**Hairdressing scissors, 5.5 inch: product brief**

**Who and why**
- For right-handed salon stylists who cut all day. They want a light pair that cuts to the very tip, and whose blade tension they can set themselves.
- The client sees the tool, so it should have a coloured metal look and some sparkle on the outer side.

**Use**
- Thick wet hair pushes back with up to 50 N, 20 mm from the pivot. The thumb should then need no more than 20 N.
- Opening the tips by 20 mm should take no more than 20 mm of thumb travel.
- Closing empty should take no more than 2.5 N at the thumb, at any tension.
- Tension is set by hand, without tools, and stays put through the day.
- The little finger needs support, and may press on it with 10 N.
- The stroke ends quietly.

**Size and fit**
- Trade size 5.5 inch: 137 to 143 mm from tip to back of finger ring.
- Shut, it fits a belt pouch pocket of 175 x 65 x 17 mm.
- No more than 55 g.
- Fits a 15 mm ring finger and a 19 x 14 mm thumb snugly. The same pair must adapt to a 17 mm ring finger.

**Care**
- Wet hair, skin, wiped disinfectant and daily oil.
- Opens to at least 90 degrees for cleaning.
- Comes apart without special tools. Ordinary trade sharpeners must be able to service it.
- Six months of daily salon work between sharpenings.

**Business**
- 5,000 pairs a year.
- Factory cost no more than €45 a pair.
- We are a small hand-tool maker. Casting, sheet-metal, moulding, forging, machining, powder-metal, grinding, heat-treatment and plating work can all be had in house or nearby, and trade suppliers stock common small parts.

## Design

**What the hand and the hair ask for**

The worst cut is 50 N of hair at 20 mm from the pivot. I size the parts for the full 20 N that the thumb may give. The other loads are 10 N on the little finger's support, and hair that wedges the blades apart.

**Decisions**

1. **Lever lengths.** The blades reach 63.8 mm from the pivot. The thumb ring's centre is at (52.3, 21.2), which is 56.4 mm away. The worst cut then takes 50 × 20 / 56.4 = 17.7 N, and 20 mm at the tips takes 20 × 56.4 / 63.8 = 17.7 mm of thumb travel. A 45 mm lever would need 22 N, and a 66 mm lever 20.7 mm of travel. Both fail.

2. **Offset rings in one plane.** The finger ring sits further back, 62.7 mm from the pivot. Both 4.6 mm thick handles are centred on the shear plane, so the rings lie side by side.

3. **Forged halves in 420 stainless.** Each half spans 5.5 mm through its thickness, yet its blade thins to 0.9 mm. Milling the finger half from 6 mm plate would start with about 170 g of steel, for a pair that weighs 45 g. Forging puts the metal where it is needed and rounds the handles. The cost aim decides for 420 over 440C, which is dearer and slower to grind. The price is hardness: about 55 HRC.

4. **Blades that touch only where they cut.**
   - Each inner face is hollow, at 50 mm radius, with a 0.4 mm land along the edge. Behind the pivot a flat ride runs from 11 to 13.7 mm.
   - Each blade is bowed, so the free halves stand 0.46 mm apart at the widest when shut. The clamp pulls them to an estimated 0.24 mm, and the crossing point of the edges carries pressure out to the tips.
   - Flat blades would rub along their whole length.

5. **A sprung clamp instead of a plain screw.**
   - A slotted screw in one half needs a screwdriver, and cutting can turn it. A rigid nut loses its clamp with a little wear.
   - I put a 0.4 mm leaf spring under a hand dial. At an estimated 57 N/mm, 0.28 mm of deflection gives 16 N, and 0.05 mm of wear costs only about 3 N. Whether 16 N keeps thick hair from wedging the blades apart isn't shown; the wedging force must be measured, and the leaf sized for it.
   - The M3 x 0.35 thread moves the dial 0.0146 mm per 15 degree click, for fine steps.

6. **A dial that cutting cannot unwind.** The screw has a 3.16 mm square in the finger half's 3.2 mm square hole. Screw, leaf and dial stay still with that half while the thumb half turns. Two pips on the leaf drop into a ring of 24 notches under the dial and hold the setting.

7. **The running joint.** The thumb half has a 4 mm H7 bore on a ground 3.97 mm journal, with 0.024 to 0.048 mm of play. With 20 N at the thumb and hair at 20 mm, the journal carries 56 + 20 = 76 N over 1.9 mm of length: 76 / (1.9 × 3.97) = 10 MPa, in oil. A bought nylon washer under the screw's head carries the clamp at 16 N / 22.5 mm² = 0.7 MPa, or 1.2 MPa at an estimated 28 N on the tightest click.

8. **Soft shanks.** Only the part from the tip to just past the ride is hardened. The shanks stay soft, so that the maker or a sharpener can bend them until the tips cross by 0.7 mm as the stroke ends. The finger shank is weakest about 25 mm behind the pivot, where it is roughly 3 x 4 mm with rounded edges. There 18 N × 37 mm gives about 140 MPa. The little finger's 10 N, 68 mm away at the rest's end, can double that to 280 MPa, still below annealed 420's yield of about 345 MPa.

9. **A rubber stop.** A nitrile dome on the thumb ring meets a flat on the finger ring. Metal rings would click. The dome sits in a turned holder, so a worn one is replaced by unscrewing.

10. **Removable liners.** Soft liners leave 19 x 17.6 mm for the finger and 21.6 x 16.4 mm for the thumb. Without them the finger ring opens to 20.7 x 19.3 mm. One forging thus serves both finger sizes.

11. **Finger rest.** It is a turned pin screwed into the finger ring. Forged in one with the ring, it would lengthen the forging and leave a flash line to dress off a round pin. It shares its M2.5 stud with the bumper holder, so one tap and one countersink serve both.

12. **Looks.** The halves, leaf and rest get a teal vapour coat, applied below the blades' tempering temperature so that the edges stay hard. The dial carries 19 bought glass stones.

**Making 5,000 pairs**

- **Halves:** drop forge, trim, anneal; mill; drill, tap, and broach the square; harden the blade end, temper, straighten; grind lands, ride, hollow and bore; polish, coat, hone. This asks for one flat parting, 5 degrees of draft on the handles and a run-out groove behind the ride.
- **Pivot screw:** 420; turn, mill the square, harden, grind the journal, passivate.
- **Leaf spring:** 301 strip; stamp and bend, tumble, coat.
- **Dial:** free-cutting brass; turn, knurl, tap, mill notches and stone seats, nickel plate.
- **Finger rest:** 420; turn, harden and temper to 35 HRC, polish, coat.
- **Bumper holder:** 303; turn, tumble, passivate.
- **Bumper pad:** compression mould in nitrile rubber.
- **Liners:** injection mould in thermoplastic elastomer.
- **Bought:** nylon washer, SS6 stones.

**Putting a pair together**

1. Glue the stones into the dial and the pad into its holder.
2. Screw the holder into the thumb half with thread lock.
3. Put the washer on the screw and pass it through the thumb half from the back.
4. Lay the finger half over the square.
5. Add the leaf, with its nose in the blind hole.
6. Run the dial on until it clicks; oil and set.
7. Screw in the finger rest with thread lock; snap in the liners.
8. Bend the shanks until the tips cross as the pad lands. Cut a wet tissue.

**Check against the brief**

| Target | Verdict |
|---|---|
| 137 to 143 mm | Met: 138.4 mm to the ring, 139.3 mm over the rest's boss |
| Pouch 175 x 65 x 17 mm | Met: about 156 x 54 x 14.5 mm |
| 55 g | Met by estimate: 45 g; weigh the first pairs |
| Thumb 20 N in thick hair | Not shown: 17.7 N, plus an estimated 1.1 N of friction from the clamp and 0.3 N from the loaded journal, makes 19.1 N as set. To be tested there and at the tightest click, where about 19.9 N leaves almost no reserve; if over 20 N, the thumb ring must move back, to 63.8 mm from the pivot at most |
| Thumb travel 20 mm | Met: 17.7 mm |
| Empty closing 2.5 N | To be tested; estimated 1.1 N as set, 1.9 N at the tightest click |
| Tension by hand, stays put | By hand: met; holding through a day: to be tested |
| 10 N on the finger rest | Met: 10 N × 17 mm gives about 250 MPa at its 1.9 mm neck, or 350 MPa with the notch effect, in steel of 35 HRC, whose fatigue strength is about 500 MPa |
| Finger and thumb sizes | Met for size, with about 2.3 to 4 mm to spare; how snug that feels is to be tested |
| Quiet stop | To be tested |
| Cuts to the very tip | To be tested; the edges cross by 0.7 mm there |
| Coloured look, sparkle | Met: teal coat, 19 stones |
| Right-handed | Met: a right thumb's sideways push presses the edges together |
| Opens 90 degrees | Met: 144 degrees, where the thumb ring meets the other blade's back |
| Comes apart, trade service | Met: the dial unscrews by hand, and the blades have an ordinary hollow grind |
| Wet, skin, oil, disinfectant | To be tested, above all the glued stones and the dial's nickel release; if that is high, its plating must change |
| Six months' edge | To be tested |
| €45 | Not costed: quotes and tooling, spread over 5,000 pairs a year, must be added up before release; 420 steel, the shared stud and the bought washer and stones serve it |

**Weak spots still open**

- At 55 HRC the edge will dull sooner than 440C would. If it falls short of six months, the steel must change.
- Tightening flattens the blades' bow. The gap falls to an estimated 0.09 mm at the last click, so the blades rub more there. Stylists should work near the middle of the range. If the last click closes too hard, the pad must stop the leaf sooner.
- The dial's hub clears the leaf's bends by only about 0.1 mm, and at worst by an estimated 0.04 mm, so the leaf's bend angles need checking in production, or the pips must be taller.

design.py (build123d, millimetres) builds the pieces and their assembly, and ends with product, the parts list, where each made piece names the folder of its shop programs. Its other words: bodies: what moves as one, the first standing still; joins: how the copies of a body hold; joints: a tree, each at 0 in the pose drawn; holds_by: the pair that keeps a setting, or hand, or load; flexible: thin and springy; stops: copies that meet at the end of a range; order: each copy with the way it comes from, and how far; show: about six seconds of the product at work; stands: false if it is held, hung or bolted down; comes_out: pulls right out; bends: pressed aside as the other moves; yearly: how many are made in a year; spec: the ratings, loads, sizes and flows of such a product; tolerances: datums, sizes and fits that matter, by piece.

FILE: design.py
import math

from build123d import *


# Both halves: pivot at the origin, blade toward -x, edge toward +y, shear plane at z = 0, outer face up.
FINGER_ANGLE, THUMB_ANGLE = 12.5, -5  # each half's axis as the shears lie open
OPENING = FINGER_ANGLE - THUMB_ANGLE
WIDE_OPEN = 144  # from shut until the thumb ring meets the other blade's back
PAD_T = 3.2  # thickness at the pivot
HANDLE_T = 4.6  # shanks and rings, centred on the shear plane
THINNING = (17, 31, 60)  # the pad runs down into the shank: from, to, blend radius
SWELL = (19, 27, 20)  # the shank swells across the shear plane: from, to, blend radius
DRAFT, EDGE_R, FACE_STOCK = 5, 1.1, 1.2  # as forged
PAD_Y = 5  # half the width at the pivot
SHOULDER_FOOT, SHOULDER_TOP = -9, -7  # slope from the blade up to the pad
RIDE_X = 11  # from here to the groove lies the ride, a flat half moon in the shear plane
RIDE_GROOVE, RIDE_GROOVE_R, RIDE_GROOVE_DEPTH = 17.4, 10, 0.7  # run-out about the pivot; it keeps the shanks apart in the crotch

# Outlines of pad, shank and ring: x, y and radius of each corner
FINGER_OUTLINE = [
    (-12, -3.5, 1.6), (-7.2, -3.5, 1.2), (-6, -PAD_Y, 1.6), (13.3, -PAD_Y, 4),  # pad
    (20.7, 1.5, 20), (33.9, 6.2, 52), (49.2, 5.9, 11),  # under the shank
    (56.6, -3.1, 2.2), (65.2, -2.1, 18.5), (74.6, 3.5, 10.5), (74.6, 21.4, 11.5), (54.5, 21.4, 13),  # ring with its point
    (47.8, 8.9, 10.5), (39.9, 8.6, 11), (32.7, 10.2, 3), (22.6, PAD_Y, 22),  # hump
    (2, PAD_Y, 60), (-12, 4.1, 1.6)]
THUMB_OUTLINE = [
    (-12, -PAD_Y, 1.6), (13.1, -PAD_Y, 6),  # pad
    (18.1, -1.3, 19.5), (39.7, 13.2, 11), (47.3, 10.2, 12.5),  # under the shank
    (58.1, 9.6, 3), (59.8, 6, 1.6), (63.2, 6, 1.6), (64.6, 9, 6),  # horn
    (66, 20.8, 21.5), (64.2, 29.4, 9), (42.7, 37.6, 15.5),  # ring
    (37.3, 15.4, 13), (28.4, 8.8, 43.5), (18.7, PAD_Y, 9.5),  # over the shank
    (-4.6, PAD_Y, 1.6), (-6.4, 2.3, 1.2), (-12, 2.3, 1.6)]

# Rings: centre, direction of the long axis, and half axes of the opening inside the insert
FINGER_RING = ((62, 9.5), 12.5, (9.5, 8.8))
THUMB_RING = ((52.3, 21.2), 18, (10.8, 8.2))
INSERT_WALL, CROWN_R = 0.85, 8  # the bore is crowned, and holds the insert
INSERT_GRIP = 0.1  # the insert's groove is this much larger than the bore, all round
LIP_LAP, LIP_H = 0.4, 0.6  # the insert's lips lap over the ring
RING_CROWN = CROWN_R - math.sqrt(CROWN_R**2 - (HANDLE_T / 2) ** 2)

# Blades: edge and back are even curves, given by their y at tip, middle and heel; then the y of the hollow's axis
TIP, HEEL = -63.8, -7
FINGER_BLADE = ((0.4, 2.7, 4.2), (-0.9, -3.1, -3.3), -0.4)
THUMB_BLADE = ((0.3, 1.6, 2.1), (-1, -3.6, -4.8), -1.2)
BLADE_T = (0.9, 2, 2.5)
TIP_R = 0.8
WEDGE, BEVEL_H = 50, 0.45  # honed bevel under the convex face
BEVEL_RUN = BEVEL_H / math.tan(math.radians(WEDGE))
LAND, PAD_LAND, HOLLOW_R = 0.4, 0.7, 50  # the inner face is hollow between its lands, from the tip through the pivot to the ride
SET = 0.6  # from its heel each blade is an arc, whose tip stands this far past the plane of its pad

# Pivot
BORE_D, JOURNAL_D = 4, 3.97  # the thumb half turns here, in oil; both are hard and ground
RECESS_D, RECESS_DEPTH = 7.2, 1.1
WASHER_D, WASHER_BORE, WASHER_T = 7, 4.2, 0.4
HEAD_D, HEAD_T = 6.8, 1.5
SQUARE_HOLE, SQUARE_R, SQUARE = 3.2, 0.5, 3.16  # keys the screw to the finger half
PIVOT_THREAD, PIVOT_PITCH, PIVOT_RELIEF_D = 3, 0.35, 2.5  # M3 x 0.35
RELIEF_W, CHAMFER = 0.9, 0.3
LEAD_IN = (JOURNAL_D - PIVOT_THREAD) / 2

# Leaf spring: x and half width along its outline
LEAF_OUTLINE = [(-6.8, 1.6), (-5.2, 3.5), (-1, 4.4), (4, 4.4), (9, 3.9), (13, 2.6), (15, 1)]
LEAF_T, LEAF_R, LEAF_HOLE = 0.4, 2, 3.2
FOOT_BEND, FOOT_ANGLE, FOOT_LEG = -3, 6, 3.3  # so low that the pad stops the leaf before it yields
CREST, CREST_ANGLE = 3, 0.5  # it lies level under the dial, and falls from here toward its nose
CREST_PRELOAD, FOOT_PRELOAD = 4.5, 2.5  # degrees that each is bent further than it sits; shared, so that the leaf doesn't tilt into the dial
NOSE_BEND, NOSE_ANGLE = 13, 20
NOSE_W, NOSE_L = 1.2, 1.3
NOSE_X, NOSE_HOLE_D, NOSE_HOLE_DEPTH = 14.8, 2.2, 1
CLICK_R, PIP_R, PIP_H = 3, 0.8, 0.3  # a round pip on each side of the screw; they alone carry the dial, 0.1 clear of both bends
TOE = (Pos(FOOT_BEND, 0, -LEAF_R) * Rot(Y=-FOOT_ANGLE) * Pos(-FOOT_LEG, 0, LEAF_R)).position  # the edge that the foot stands on
LEAF_SEAT = Pos(0, 0, PAD_T - TOE.Z)
NOSE_ROOT = Pos(CREST, 0, -LEAF_R) * Rot(Y=CREST_ANGLE) * Pos(NOSE_BEND - CREST, 0) * Rot(Y=NOSE_ANGLE) * Pos(0, 0, LEAF_R)
NOSE_LEG = (NOSE_ROOT.position.Z - TOE.Z) / math.sin(math.radians(CREST_ANGLE + NOSE_ANGLE))
PIPS = [Pos(0, side * CLICK_R) for side in (1, -1)]

# Tension dial and its stones
DIAL_D = 10.5
DIAL_H, DIAL_DOME = 5.9, 0.35
HUB_D, HUB_H = 8, 2
NOTCHES, NOTCH_D, NOTCH_FLANK = 24, 0.75, 30  # side by side, so that the dial can't rest between two
NOTCH_DEPTH = NOTCH_D / 2 * math.tan(math.radians(NOTCH_FLANK))
CLICK = PIP_R - math.sqrt(PIP_R**2 - (NOTCH_D / 2) ** 2)  # how far a pip enters
ENGAGED, DIAL_TAP, DIAL_DRILL = 3.3, 4, 4.55
STONE_D, STONE_CROWN = 1.9, 0.45  # SS6 chatons, sunk to the girdle
STONE_ROWS = [(0, 1, 0), (2.05, 6, 0), (4, 12, 15)]  # radius, count, first angle
DOME_R = ((DIAL_D / 2) ** 2 + DIAL_DOME**2) / (2 * DIAL_DOME)
DIAL_Z = LEAF_SEAT.position.Z + LEAF_T + PIP_H - CLICK  # two notches ride on the pips

# Pivot screw, measured from under its head
HEAD_SEAT = PAD_T - RECESS_DEPTH + WASHER_T
JOURNAL_L = HEAD_SEAT - 0.2  # it fills the bore, and stays clear of the finger half
SQUARE_END, SCREW_L = HEAD_SEAT + PAD_T - 0.2, HEAD_SEAT + DIAL_Z + ENGAGED
SHEAR_Z = HEAD_T + HEAD_SEAT  # the shear plane, as the shears lie on the screw's head

# Finger rest and bumper
STUD_D, STUD_PITCH, STUD_L = 2.5, 0.45, 3  # M2.5
NECK_D, NECK_R = 1.9, 0.5  # the thread's round relief
MOUTH_D, MOUTH_ANGLE = 3, 90  # the tapped holes' countersink clears that round, so that each shoulder seats
BOSS_OUT, BOSS_D = 13.4, 3.9  # the rest's seat, from the ring's centre
REST_PROFILE = [(1.9, 0), (1.35, 6.5), (2.4, 16.2)]  # foot, waist, end
REST_L, REST_CORNER = 17, 0.4
HORN_X, HORN_SEAT = 61.4, 7.1
HORN_TAP, HORN_DRILL = 4, 5.4
HOLDER_D, HOLDER_END_D, HOLDER_H = 4.2, 3.5, 3.1
SOCKET_D, SOCKET_DEPTH = 2, 1.6
STEM_D, STEM_L = 1.95, 1.4  # glued into the socket
BUMPER_D, BUMPER_H = 3.2, 1.55  # it meets the finger ring as the tips cross
LANDING_Y, LANDING_ANGLE = -2.44, 6.6  # the milled flat that it meets there

STANDING = (Align.CENTER, Align.CENTER, Align.MIN)


def along_blade(values, x):
    """A size at x, on the even curve through its values at tip, middle and heel."""
    tip, middle, heel = values
    u = (x - TIP) / (HEEL - TIP)
    return tip + (heel - tip) * u + (2 * middle - tip - heel) * 2 * u * (1 - u)


def bow(x):
    """Height of the lands at x: they rise from the ride along the pad, and curve back to the shear plane at the tip."""
    return SET * (max(0, RIDE_X - x) / (RIDE_X - TIP) - (max(0, HEEL - x) / (HEEL - TIP)) ** 2)


def ring_place(ring):
    return Pos(*ring[0]) * Rot(Z=ring[1])


def stone_seats():
    """The bottom of each stone's seat: the girdle's outer side is flush with the dial's dome."""
    return [Pos(0, 0, DIAL_H - STONE_D / 2 - DOME_R + math.sqrt(DOME_R**2 - (r + STONE_D / 2) ** 2)) * place
            for r, count, first in STONE_ROWS for place in PolarLocations(r, count, first).local_locations]


REST_SEAT = ring_place(FINGER_RING) * Pos(BOSS_OUT, 0) * Rot(Y=90)
BUMPER_SEAT = Pos(HORN_X, HORN_SEAT) * Rot(X=90)
LANDING = Pos(HORN_X, LANDING_Y) * Rot(Z=LANDING_ANGLE) * Rot(X=90)


def forged_handle(outline, ring, front=((-20, PAD_T),)):
    """Pad, shank and ring, drafted from the shear plane, with rounded edges and a crowned bore; front is its top line ahead of the pad."""
    rim = HANDLE_T / 2
    with BuildPart() as handle:
        with BuildSketch():
            with BuildLine():
                FilletPolyline([c[:2] for c in outline], radius=[c[2] for c in outline], close=True)
            make_face()
        extrude(amount=PAD_T + 1)
        draft(handle.faces().filter_by(Plane.XY, reverse=True), Plane.XY, DRAFT)
        mirror(about=Plane.XY)
        with BuildSketch(Plane.XZ):
            with BuildLine():
                top = FilletPolyline(*front, (THINNING[0], PAD_T), (THINNING[1], rim), (90, rim), radius=THINNING[2])
                under = FilletPolyline((front[0][0], -FACE_STOCK), (SWELL[0], -FACE_STOCK), (SWELL[1], -rim), (90, -rim), radius=SWELL[2])
                Line(top @ 0, under @ 0)
                Line(top @ 1, under @ 1)
            make_face()
        extrude(amount=50, both=True, mode=Mode.INTERSECT)
        walls = [f for f in handle.faces() if abs(f.normal_at().Z) < 0.5]
        fillet([e for f in walls for e in f.edges() if abs((e @ 0).Z) > 1 and abs((e @ 1).Z) > 1], EDGE_R)
        for z in (-rim - 0.2, 0, rim + 0.2):
            wall = INSERT_WALL + RING_CROWN * (z / rim) ** 2
            with BuildSketch(Plane(ring_place(ring)).offset(z)):
                Ellipse(ring[2][0] + wall, ring[2][1] + wall)
        loft(mode=Mode.SUBTRACT)
    return handle.part


def blade_curves(blade, x):
    """Control points (y, z) across the blade at x: the convex face from bevel to crest, and the round of the back."""
    edge, back, t = (along_blade(v, x) for v in (*blade[:2], BLADE_T))
    bevel, crest, top = edge - BEVEL_RUN, back + 0.2 * (edge - back), bow(x) + t
    return ([(bevel, bow(x) + BEVEL_H), (crest + 0.3 * (bevel - crest), top), (crest, top)],
            [(crest, top), (back, top), (back, top - 0.4 * t)])


def convex_blade(blade):
    """Bevel, convex face and rounded back; it reaches below the shear plane."""
    with BuildPart() as body:
        for k in range(5):
            x = TIP + (HEEL - TIP) * k / 4
            (face, back), low = blade_curves(blade, x), bow(x) - BEVEL_H
            with BuildSketch(Plane.YZ.offset(x)):
                with BuildLine():
                    Bezier(face)
                    Bezier(back)
                    Polyline(back[2], (back[2][0], low), (face[0][0] + 2 * BEVEL_RUN, low), face[0])
                make_face()
        loft()
        with BuildSketch(Plane.XY.offset(-1)):
            with Locations((TIP, blade[1][0] - 0.1)):
                Rectangle(2 * TIP_R, 2 * TIP_R)
            with Locations((TIP + TIP_R, blade[1][0] - 0.1 + TIP_R)):
                Circle(TIP_R, mode=Mode.SUBTRACT)
        extrude(amount=PAD_T, mode=Mode.SUBTRACT)
    return body.part


def hollow_widths(blade):
    """x and half width of the hollow, which leaves a land along the edge and on both sides of the pad."""
    return [*[(x, along_blade(blade[0], x) - LAND - blade[2]) for x in (TIP - 1, -56, -47, -38, -29, -20, SHOULDER_FOOT)],
            *[(x, PAD_Y - PAD_LAND + blade[2]) for x in (0, 6)]]


def plain_half(outline, ring, blade):
    """Handle and blade in one, with shoulder, bowed inner face, ride and hollow."""
    handle, blade_body = forged_handle(outline, ring), convex_blade(blade)
    with BuildPart() as half:
        add(handle)
        with BuildSketch(Plane.XZ):
            run = SHOULDER_TOP - SHOULDER_FOOT
            Polygon((SHOULDER_FOOT - run, -PAD_T), (SHOULDER_TOP + run, 2 * PAD_T), (-20, 2 * PAD_T), (-20, -PAD_T), align=None)
        extrude(amount=10, both=True, mode=Mode.SUBTRACT)
        add(blade_body)
        with BuildSketch(Plane.XZ):
            with BuildLine():
                inner = Spline([(x, bow(x)) for x in (TIP - 1, (TIP + HEEL) / 2, HEEL)])
                Polyline(inner @ 1, (RIDE_X, 0), (RIDE_GROOVE, 0), (RIDE_GROOVE, -PAD_T), (TIP - 1, -PAD_T), inner @ 0)
            make_face()
        extrude(amount=10, both=True, mode=Mode.SUBTRACT)
        with BuildSketch(Plane.XZ.rotated((0, 0, -50))):
            with Locations((RIDE_GROOVE, RIDE_GROOVE_DEPTH - RIDE_GROOVE_R)):
                Circle(RIDE_GROOVE_R)
        revolve(axis=Axis.Z, revolution_arc=100, mode=Mode.SUBTRACT)
        with BuildSketch(Plane.XZ.offset(-blade[2])):
            with BuildLine():
                bottom = Spline(*[(x, bow(x) + w**2 / (2 * HOLLOW_R)) for x, w in hollow_widths(blade)], (RIDE_X, -0.05))
                Polyline(bottom @ 1, (RIDE_X, -HOLLOW_R), (TIP - 1, -HOLLOW_R), bottom @ 0)
            make_face()
        wheel = Axis((0, blade[2], -HOLLOW_R), (1, 0, 0))
        add(revolve(axis=wheel, mode=Mode.PRIVATE).rotate(wheel, 180), mode=Mode.SUBTRACT)
    return half.part


def rest_boss(stock=0):
    """The finger ring's boss, which runs into the ring's back."""
    with BuildPart() as boss:
        with Locations(REST_SEAT * Pos(0, 0, stock)):
            Cone(BOSS_D / 2 + 0.2, BOSS_D / 2, 1.9 + stock, align=(Align.CENTER, Align.CENTER, Align.MAX))
    return boss.part


def make_finger_half():
    body, boss = plain_half(FINGER_OUTLINE, FINGER_RING, FINGER_BLADE), rest_boss()
    with BuildPart() as half:
        add([body, boss])
        with Locations(REST_SEAT):
            CounterSinkHole(STUD_D / 2, MOUTH_D / 2, STUD_L + 2, MOUTH_ANGLE)
        with Locations(LANDING):
            Box(12, 10, 1, align=STANDING, mode=Mode.SUBTRACT)
        with BuildSketch():
            RectangleRounded(SQUARE_HOLE, SQUARE_HOLE, SQUARE_R)
        extrude(amount=PAD_T, mode=Mode.SUBTRACT)
        with Locations((NOSE_X, 0, PAD_T)):
            Hole(NOSE_HOLE_D / 2, NOSE_HOLE_DEPTH)
    return half.part


def make_thumb_half():
    body = plain_half(THUMB_OUTLINE, THUMB_RING, THUMB_BLADE)
    with BuildPart() as half:
        add(body)
        with Locations((0, 0, PAD_T)):
            CounterBoreHole(BORE_D / 2, RECESS_D / 2, RECESS_DEPTH)
        with Locations(BUMPER_SEAT):
            Box(10, 10, 3, align=STANDING, mode=Mode.SUBTRACT)
            Hole((STUD_D - STUD_PITCH) / 2, HORN_DRILL)
            CounterSinkHole(STUD_D / 2, MOUTH_D / 2, HORN_TAP, MOUTH_ANGLE)
    return half.part


def insert(ring):
    """A soft liner whose groove lies on the ring's crown, with a round lip on each side."""
    a, b = ring[2]
    rim, lip = HANDLE_T / 2, INSERT_WALL + INSERT_GRIP + RING_CROWN
    outside = INSERT_WALL + RING_CROWN + LIP_LAP
    with BuildPart() as liner:
        with BuildLine() as path:
            EllipticalCenterArc((0, 0), a, b, arc_size=360)
        with BuildSketch(Plane.XZ.shift_origin((a, 0, 0))):
            with BuildLine():
                ThreePointArc((lip, -rim), (INSERT_WALL + INSERT_GRIP, 0), (lip, rim))
                ThreePointArc((RING_CROWN, -rim), (0, 0), (RING_CROWN, rim))
                for side in (1, -1):
                    ThreePointArc((RING_CROWN, side * rim), ((RING_CROWN + outside) / 2, side * (rim + LIP_H)), (outside, side * rim))
                    Line((outside, side * rim), (lip, side * rim))
            make_face()
        sweep(path=path.line, is_frenet=True)
    return liner.part


def make_finger_insert():
    return insert(FINGER_RING)


def make_thumb_insert():
    return insert(THUMB_RING)


def make_pivot_screw():
    r, relief = PIVOT_THREAD / 2, PIVOT_RELIEF_D / 2
    with BuildPart() as screw:
        with BuildSketch(Plane.XZ):
            Polygon((0, -HEAD_T), (HEAD_D / 2 - CHAMFER, -HEAD_T), (HEAD_D / 2, CHAMFER - HEAD_T), (HEAD_D / 2, 0),
                    (JOURNAL_D / 2, 0), (JOURNAL_D / 2, SQUARE_END - LEAD_IN), (r, SQUARE_END),
                    (relief, SQUARE_END), (relief, SQUARE_END + RELIEF_W), (r, SQUARE_END + RELIEF_W),
                    (r, SCREW_L - CHAMFER), (r - CHAMFER, SCREW_L), (0, SCREW_L), align=None)
        revolve(axis=Axis.Z)
        with BuildSketch(Plane.XY.offset(JOURNAL_L)):
            Circle(HEAD_D / 2)
            Rectangle(SQUARE, SQUARE, mode=Mode.SUBTRACT)
        extrude(amount=SCREW_L, mode=Mode.SUBTRACT)
    return screw.part


def make_bearing_washer():
    with BuildPart() as washer:
        with BuildSketch():
            Circle(WASHER_D / 2)
            Circle(WASHER_BORE / 2, mode=Mode.SUBTRACT)
        extrude(amount=WASHER_T)
    return washer.part


def make_leaf_spring():
    """A low arch that stands on its foot and on the shoulders of its nose; the underside of its level top is z = 0.
    The top is drawn flat; fitted, it sags less than 0.1 between its two bends"""
    with BuildPart() as leaf:
        with BuildSketch(Plane.XY.offset(-2)):
            with BuildLine():
                side = Spline(LEAF_OUTLINE)
                Polyline(side @ 0, (LEAF_OUTLINE[0][0], 0), (LEAF_OUTLINE[-1][0], 0), side @ 1)
            make_face()
            mirror(about=Plane.XZ)
        extrude(amount=3)
        with BuildSketch(Plane.XZ):
            with BuildLine():
                top = Line((FOOT_BEND, LEAF_T / 2), (CREST, LEAF_T / 2))
                foot = JernArc(top @ 0, (-1, 0), LEAF_R + LEAF_T / 2, FOOT_ANGLE)
                PolarLine(foot @ 1, FOOT_LEG, direction=foot % 1)
                crest = JernArc(top @ 1, (1, 0), LEAF_R + LEAF_T / 2, -CREST_ANGLE)
                back = PolarLine(crest @ 1, NOSE_BEND - CREST, direction=crest % 1)
                bend = JernArc(back @ 1, back % 1, LEAF_R + LEAF_T / 2, -NOSE_ANGLE)
                leg = PolarLine(bend @ 1, NOSE_LEG, direction=bend % 1)
            trace(line_width=LEAF_T)
        extrude(amount=5, both=True, mode=Mode.INTERSECT)
        with BuildSketch(Plane(Plane.XZ.from_local_coords(leg @ 1), x_dir=(0, 1, 0), z_dir=Plane.XZ.from_local_coords(leg % 1))):
            Rectangle(NOSE_W, LEAF_T)
        extrude(amount=NOSE_L)
        Hole(LEAF_HOLE / 2)
        for z, mode in ((LEAF_T, Mode.ADD), (0, Mode.SUBTRACT)):
            with Locations((0, 0, z)), Locations(PIPS):
                Sphere(PIP_R, arc_size1=math.degrees(math.asin(1 - PIP_H / PIP_R)), align=STANDING, mode=mode)
    return leaf.part


def pavilion(d=STONE_D):
    """The 90 degree back of a stone, or its seat, standing on its point."""
    with BuildPart() as cone:
        with BuildSketch(Plane.XZ):
            Polygon((0, 0), (d / 2, d / 2), (0, d / 2), align=None)
        revolve(axis=Axis.Z)
    return cone.part


def make_tension_dial():
    """A blind thumb nut with click notches underneath and stone seats on top. Its knurled rim is drawn plain"""
    r, seat = DIAL_D / 2, pavilion(STONE_D + 2 * DIAL_DOME)
    with BuildPart() as dial:
        with BuildSketch(Plane.XZ):
            with BuildLine():
                Polyline((0, DIAL_H), (0, 0), (HUB_D / 2, 0), (r, HUB_H), (r, DIAL_H - DIAL_DOME))
                TangentArc((0, DIAL_H), (r, DIAL_H - DIAL_DOME), tangent=(1, 0))
            make_face()
        revolve(axis=Axis.Z)
        with Locations(Rot(X=180)):
            CounterBoreHole((PIVOT_THREAD - PIVOT_PITCH) / 2, PIVOT_THREAD / 2, DIAL_TAP, DIAL_DRILL)
        with PolarLocations(CLICK_R, NOTCHES):
            Cone(NOTCH_D / 2, 0, NOTCH_DEPTH, align=STANDING, mode=Mode.SUBTRACT)
        with Locations(stone_seats()):
            add(seat, mode=Mode.SUBTRACT)
    return dial.part


def make_stone():
    """A pointed-back chaton with eight crown facets; its point is the origin."""
    back = pavilion()
    with BuildPart() as stone:
        add(back)
        with BuildSketch(Plane.XY.offset(STONE_D / 2)):
            RegularPolygon(STONE_D / 2 - 0.02, 8)
        extrude(amount=STONE_CROWN, taper=45)
    return stone.part


def stud():
    """An M2.5 stud below its shoulder at z = 0; the round relief blends into the shoulder."""
    r = STUD_D / 2
    with BuildPart() as pin:
        with BuildSketch(Plane.XZ):
            Polygon((0, 0), (0, -STUD_L), (r - CHAMFER, -STUD_L), (r, CHAMFER - STUD_L), (r, -NECK_R), (NECK_D / 2 + NECK_R, 0), align=None)
            with Locations((NECK_D / 2 + NECK_R, -NECK_R)):
                Circle(NECK_R, mode=Mode.SUBTRACT)
        revolve(axis=Axis.Z)
    return pin.part


def make_finger_rest():
    pin = stud()
    with BuildPart() as rest:
        with BuildSketch(Plane.XZ):
            with BuildLine():
                Polyline((0, REST_L), (0, 0), REST_PROFILE[0])
                ThreePointArc(REST_PROFILE)
                TangentArc((0, REST_L), REST_PROFILE[2], tangent=(1, 0))
            make_face()
        revolve(axis=Axis.Z)
        fillet(rest.edges().filter_by(GeomType.CIRCLE).filter_by(lambda e: e.is_closed).sort_by(Axis.Z)[-1], REST_CORNER)
        add(pin)
    return rest.part

def make_bumper_holder():
    pin = stud()
    with BuildPart() as holder:
        with BuildSketch(Plane.XZ):
            with BuildLine():
                Polyline((HOLDER_END_D / 2, HOLDER_H), (0, HOLDER_H), (0, 0), (HOLDER_END_D / 2, 0))
                ThreePointArc((HOLDER_END_D / 2, 0), (HOLDER_D / 2, HOLDER_H / 2), (HOLDER_END_D / 2, HOLDER_H))
            make_face()
        revolve(axis=Axis.Z)
        add(pin)
        with Locations((0, 0, HOLDER_H)):
            Hole(SOCKET_D / 2, SOCKET_DEPTH)
    return holder.part


def make_bumper_pad():
    with BuildPart() as pad:
        with BuildSketch(Plane.XZ):
            with BuildLine():
                Polyline((0, BUMPER_H), (0, -STEM_L), (STEM_D / 2, -STEM_L), (STEM_D / 2, 0), (BUMPER_D / 2, 0))
                TangentArc((0, BUMPER_H), (BUMPER_D / 2, 0), tangent=(1, 0))
            make_face()
        revolve(axis=Axis.Z)
    return pad.part


if __name__ == "__main__":
    finger = Pos(0, 0, SHEAR_Z) * Rot(Z=FINGER_ANGLE)
    thumb = Pos(0, 0, SHEAR_Z) * Rot(Z=THUMB_ANGLE) * Rot(X=180)
    dial = finger * Pos(0, 0, DIAL_Z)
    stone = make_stone()
    assembly = Compound(children=[
        finger * make_finger_half(),  # Finger half-1
        thumb * make_thumb_half(),  # Thumb half-1
        finger * Pos(0, 0, -HEAD_SEAT) * make_pivot_screw(),  # Pivot screw-1
        finger * Pos(0, 0, -HEAD_SEAT) * make_bearing_washer(),  # Bearing washer-1
        finger * LEAF_SEAT * make_leaf_spring(),  # Leaf spring-1
        dial * make_tension_dial(),  # Tension dial-1
        *[dial * seat * stone for seat in stone_seats()],  # Stone
        finger * REST_SEAT * make_finger_rest(),  # Finger rest-1
        finger * ring_place(FINGER_RING) * make_finger_insert(),  # Finger insert-1
        thumb * ring_place(THUMB_RING) * make_thumb_insert(),  # Thumb insert-1
        thumb * BUMPER_SEAT * make_bumper_holder(),  # Bumper holder-1
        thumb * BUMPER_SEAT * Pos(0, 0, HOLDER_H) * make_bumper_pad(),  # Bumper pad-1
    ])

STONES = [f"Stone-{k + 1}" for k in range(sum(row[1] for row in STONE_ROWS))]
BLADE_STEEL = "stainless steel 420"
TEAL = "#0b808a metal"
GREEN = "#0c3a24 rubber"
UP, DOWN = [0, 0, 1], [0, 0, -1]


def heading(angle):
    return [math.cos(math.radians(angle)), math.sin(math.radians(angle)), 0]


def thread(male, d, pitch, start, end):
    return [{"male": male, "d": d, "pitch": pitch, "from": list(start), "to": list(end)}]


def flats(square, z):
    """The four flats of the square, held close, so that it slides without shake."""
    return [{"at": [square / 2 * x, square / 2 * y, z], "place": 0.01} for x, y in ((1, 0), (0, 1), (-1, 0), (0, -1))]


STUD = thread(True, STUD_D, STUD_PITCH, (0, 0, -2 * NECK_R), (0, 0, -STUD_L))
RIDE_FACE, BORE_WALL = [RIDE_X + 1, 0, 0], [BORE_D / 2, 0, (PAD_T - RECESS_DEPTH) / 2]
product = {
    "name": "Hairdressing scissors",
    "yearly": 5000,
    "pieces": {
        "Finger half": {"folder": "finger_half", "material": BLADE_STEEL, "finish": TEAL,
                        "threads": thread(False, STUD_D, STUD_PITCH, REST_SEAT.position, (REST_SEAT * Pos(0, 0, -STUD_L)).position)},
        "Thumb half": {"folder": "thumb_half", "material": BLADE_STEEL, "finish": TEAL,
                       "threads": thread(False, STUD_D, STUD_PITCH, (HORN_X, HORN_SEAT, 0), (HORN_X, HORN_SEAT + HORN_TAP, 0))},
        "Pivot screw": {"folder": "pivot_screw", "material": "stainless steel 420", "finish": "stainless steel",
                        "threads": thread(True, PIVOT_THREAD, PIVOT_PITCH, (0, 0, SQUARE_END + RELIEF_W), (0, 0, SCREW_L))},
        "Bearing washer": {"bought": "pivot washer for hair shears, 4.2 x 7 x 0.4, nylon", "material": "pa66", "finish": "white nylon", "grams": 0.012},
        "Leaf spring": {"folder": "leaf_spring", "material": "stainless spring steel 301", "finish": TEAL, "flexible": True},
        "Tension dial": {"folder": "tension_dial", "material": "brass C360", "finish": "nickel",
                         "threads": thread(False, PIVOT_THREAD, PIVOT_PITCH, (0, 0, 0), (0, 0, DIAL_TAP))},
        "Stone": {"bought": "foiled glass chaton SS6, 1.9 mm", "material": "glass", "finish": "#d9dab0 metal", "grams": 0.005},  # clear over its foil
        "Finger rest": {"folder": "finger_rest", "material": "stainless steel 420", "finish": TEAL, "threads": STUD},
        "Finger insert": {"folder": "finger_insert", "material": "TPE", "finish": GREEN},
        "Thumb insert": {"folder": "thumb_insert", "material": "TPE", "finish": GREEN},
        "Bumper holder": {"folder": "bumper_holder", "material": "stainless steel 303", "finish": "stainless steel", "threads": STUD},
        "Bumper pad": {"folder": "bumper_pad", "material": "rubber NBR", "finish": "black rubber"},
    },
    "bodies": {"still": ["Finger half-1"],
               "moving": ["Thumb half-1", "Thumb insert-1", "Bumper holder-1", "Bumper pad-1"],
               "dial": ["Tension dial-1", *STONES]},
    # The studs of rest and bumper holder are screwed in with thread lock, which the joins leave out
    "joins": [["Finger insert-1", "Finger half-1", "snap"], ["Thumb insert-1", "Thumb half-1", "snap"],
              ["Bumper pad-1", "Bumper holder-1", "glue"], *[[s, "Tension dial-1", "glue"] for s in STONES]],
    "joints": [
        # The halves are drawn unsprung. They bear only on the rides and where the edges cross: the leaf pulls with 16 N between the two,
        # which presses the tips together with 2.4 N and leaves 0.2 mm between the shut blades
        {"name": "cut", "type": "hinge", "on": "still", "moves": "moving", "at": [0, 0, SHEAR_Z], "axis": DOWN,
         "range": [-OPENING, WIDE_OPEN - OPENING], "holds_by": ["Thumb half-1", "Finger half-1"]},
        {"name": "tension", "type": "screw", "on": "still", "moves": "dial", "at": [0, 0, SHEAR_Z + DIAL_Z], "axis": UP,
         "pitch": PIVOT_PITCH, "range": [-270, 3600], "comes_out": True, "holds_by": ["Tension dial-1", "Leaf spring-1"]}],
    "stops": [{"joint": "cut", "at": -OPENING, "between": ["Bumper pad-1", "Finger half-1"]},
              {"joint": "cut", "at": WIDE_OPEN - OPENING, "between": ["Thumb half-1", "Finger half-1"]}],
    "bends": [["Leaf spring-1", "Tension dial-1"]],
    # Once the dial is on, the pivot is oiled, and the soft shanks are bent until the tips cross as the bumper lands
    "order": [
        {"group": "dial", "steps": [{"put": ["Tension dial-1"]}, *[{"put": [s], "from": UP, "travel": 5} for s in STONES]]},
        {"group": "bumper", "steps": [{"put": ["Bumper holder-1"]}, {"put": ["Bumper pad-1"], "from": heading(THUMB_ANGLE + 90), "travel": 5}]},
        {"put": ["Thumb half-1"]},
        {"put": ["@bumper"], "from": heading(THUMB_ANGLE + 90), "travel": 8},
        {"put": ["Bearing washer-1"], "from": DOWN, "travel": 5},
        {"put": ["Pivot screw-1"], "from": DOWN, "travel": 12},
        {"put": ["Finger half-1"], "from": UP, "travel": 12},
        {"put": ["Leaf spring-1"], "from": UP, "travel": 8},
        {"put": ["@dial"], "from": UP, "travel": 8},
        {"put": ["Finger rest-1"], "from": heading(FINGER_ANGLE + FINGER_RING[1]), "travel": 8},
        {"put": ["Finger insert-1", "Thumb insert-1"], "from": UP, "travel": 10}],
    "show": [{"move": {"cut": -OPENING}, "seconds": 0.6}, {"move": {"cut": 15}, "seconds": 0.6},
             {"move": {"cut": -OPENING}, "seconds": 0.6}, {"move": {"cut": 70}, "seconds": 1.2},
             {"move": {"tension": -60}, "seconds": 1}, {"move": {"cut": -OPENING}, "seconds": 1.2},
             {"move": {"cut": 0}, "seconds": 0.6}],
    "stands": False,
    "spec": {"grams": 45, "loads": [{"joint": "cut", "newtons": 20},
                                    {"on": "Finger rest-1", "newtons": 10, "way": heading(FINGER_ANGLE + FINGER_RING[1] - 90)}]},
    "tolerances": {"Finger half": {"datums": [RIDE_FACE, [SQUARE_HOLE / 2, 0, PAD_T / 2], [0, SQUARE_HOLE / 2, PAD_T / 2]],
                                   "features": flats(SQUARE_HOLE, PAD_T / 2)},
                   "Thumb half": {"datums": [RIDE_FACE, BORE_WALL, [HORN_X + STUD_D / 2 + 0.3, HORN_SEAT, 0]],
                                  "features": [{"at": BORE_WALL, "size": "H7"}]},
                   "Pivot screw": {"features": [{"at": [JOURNAL_D / 2, 0, JOURNAL_L / 2], "size": "js7"}, *flats(SQUARE, HEAD_SEAT + PAD_T / 2)]}},
}
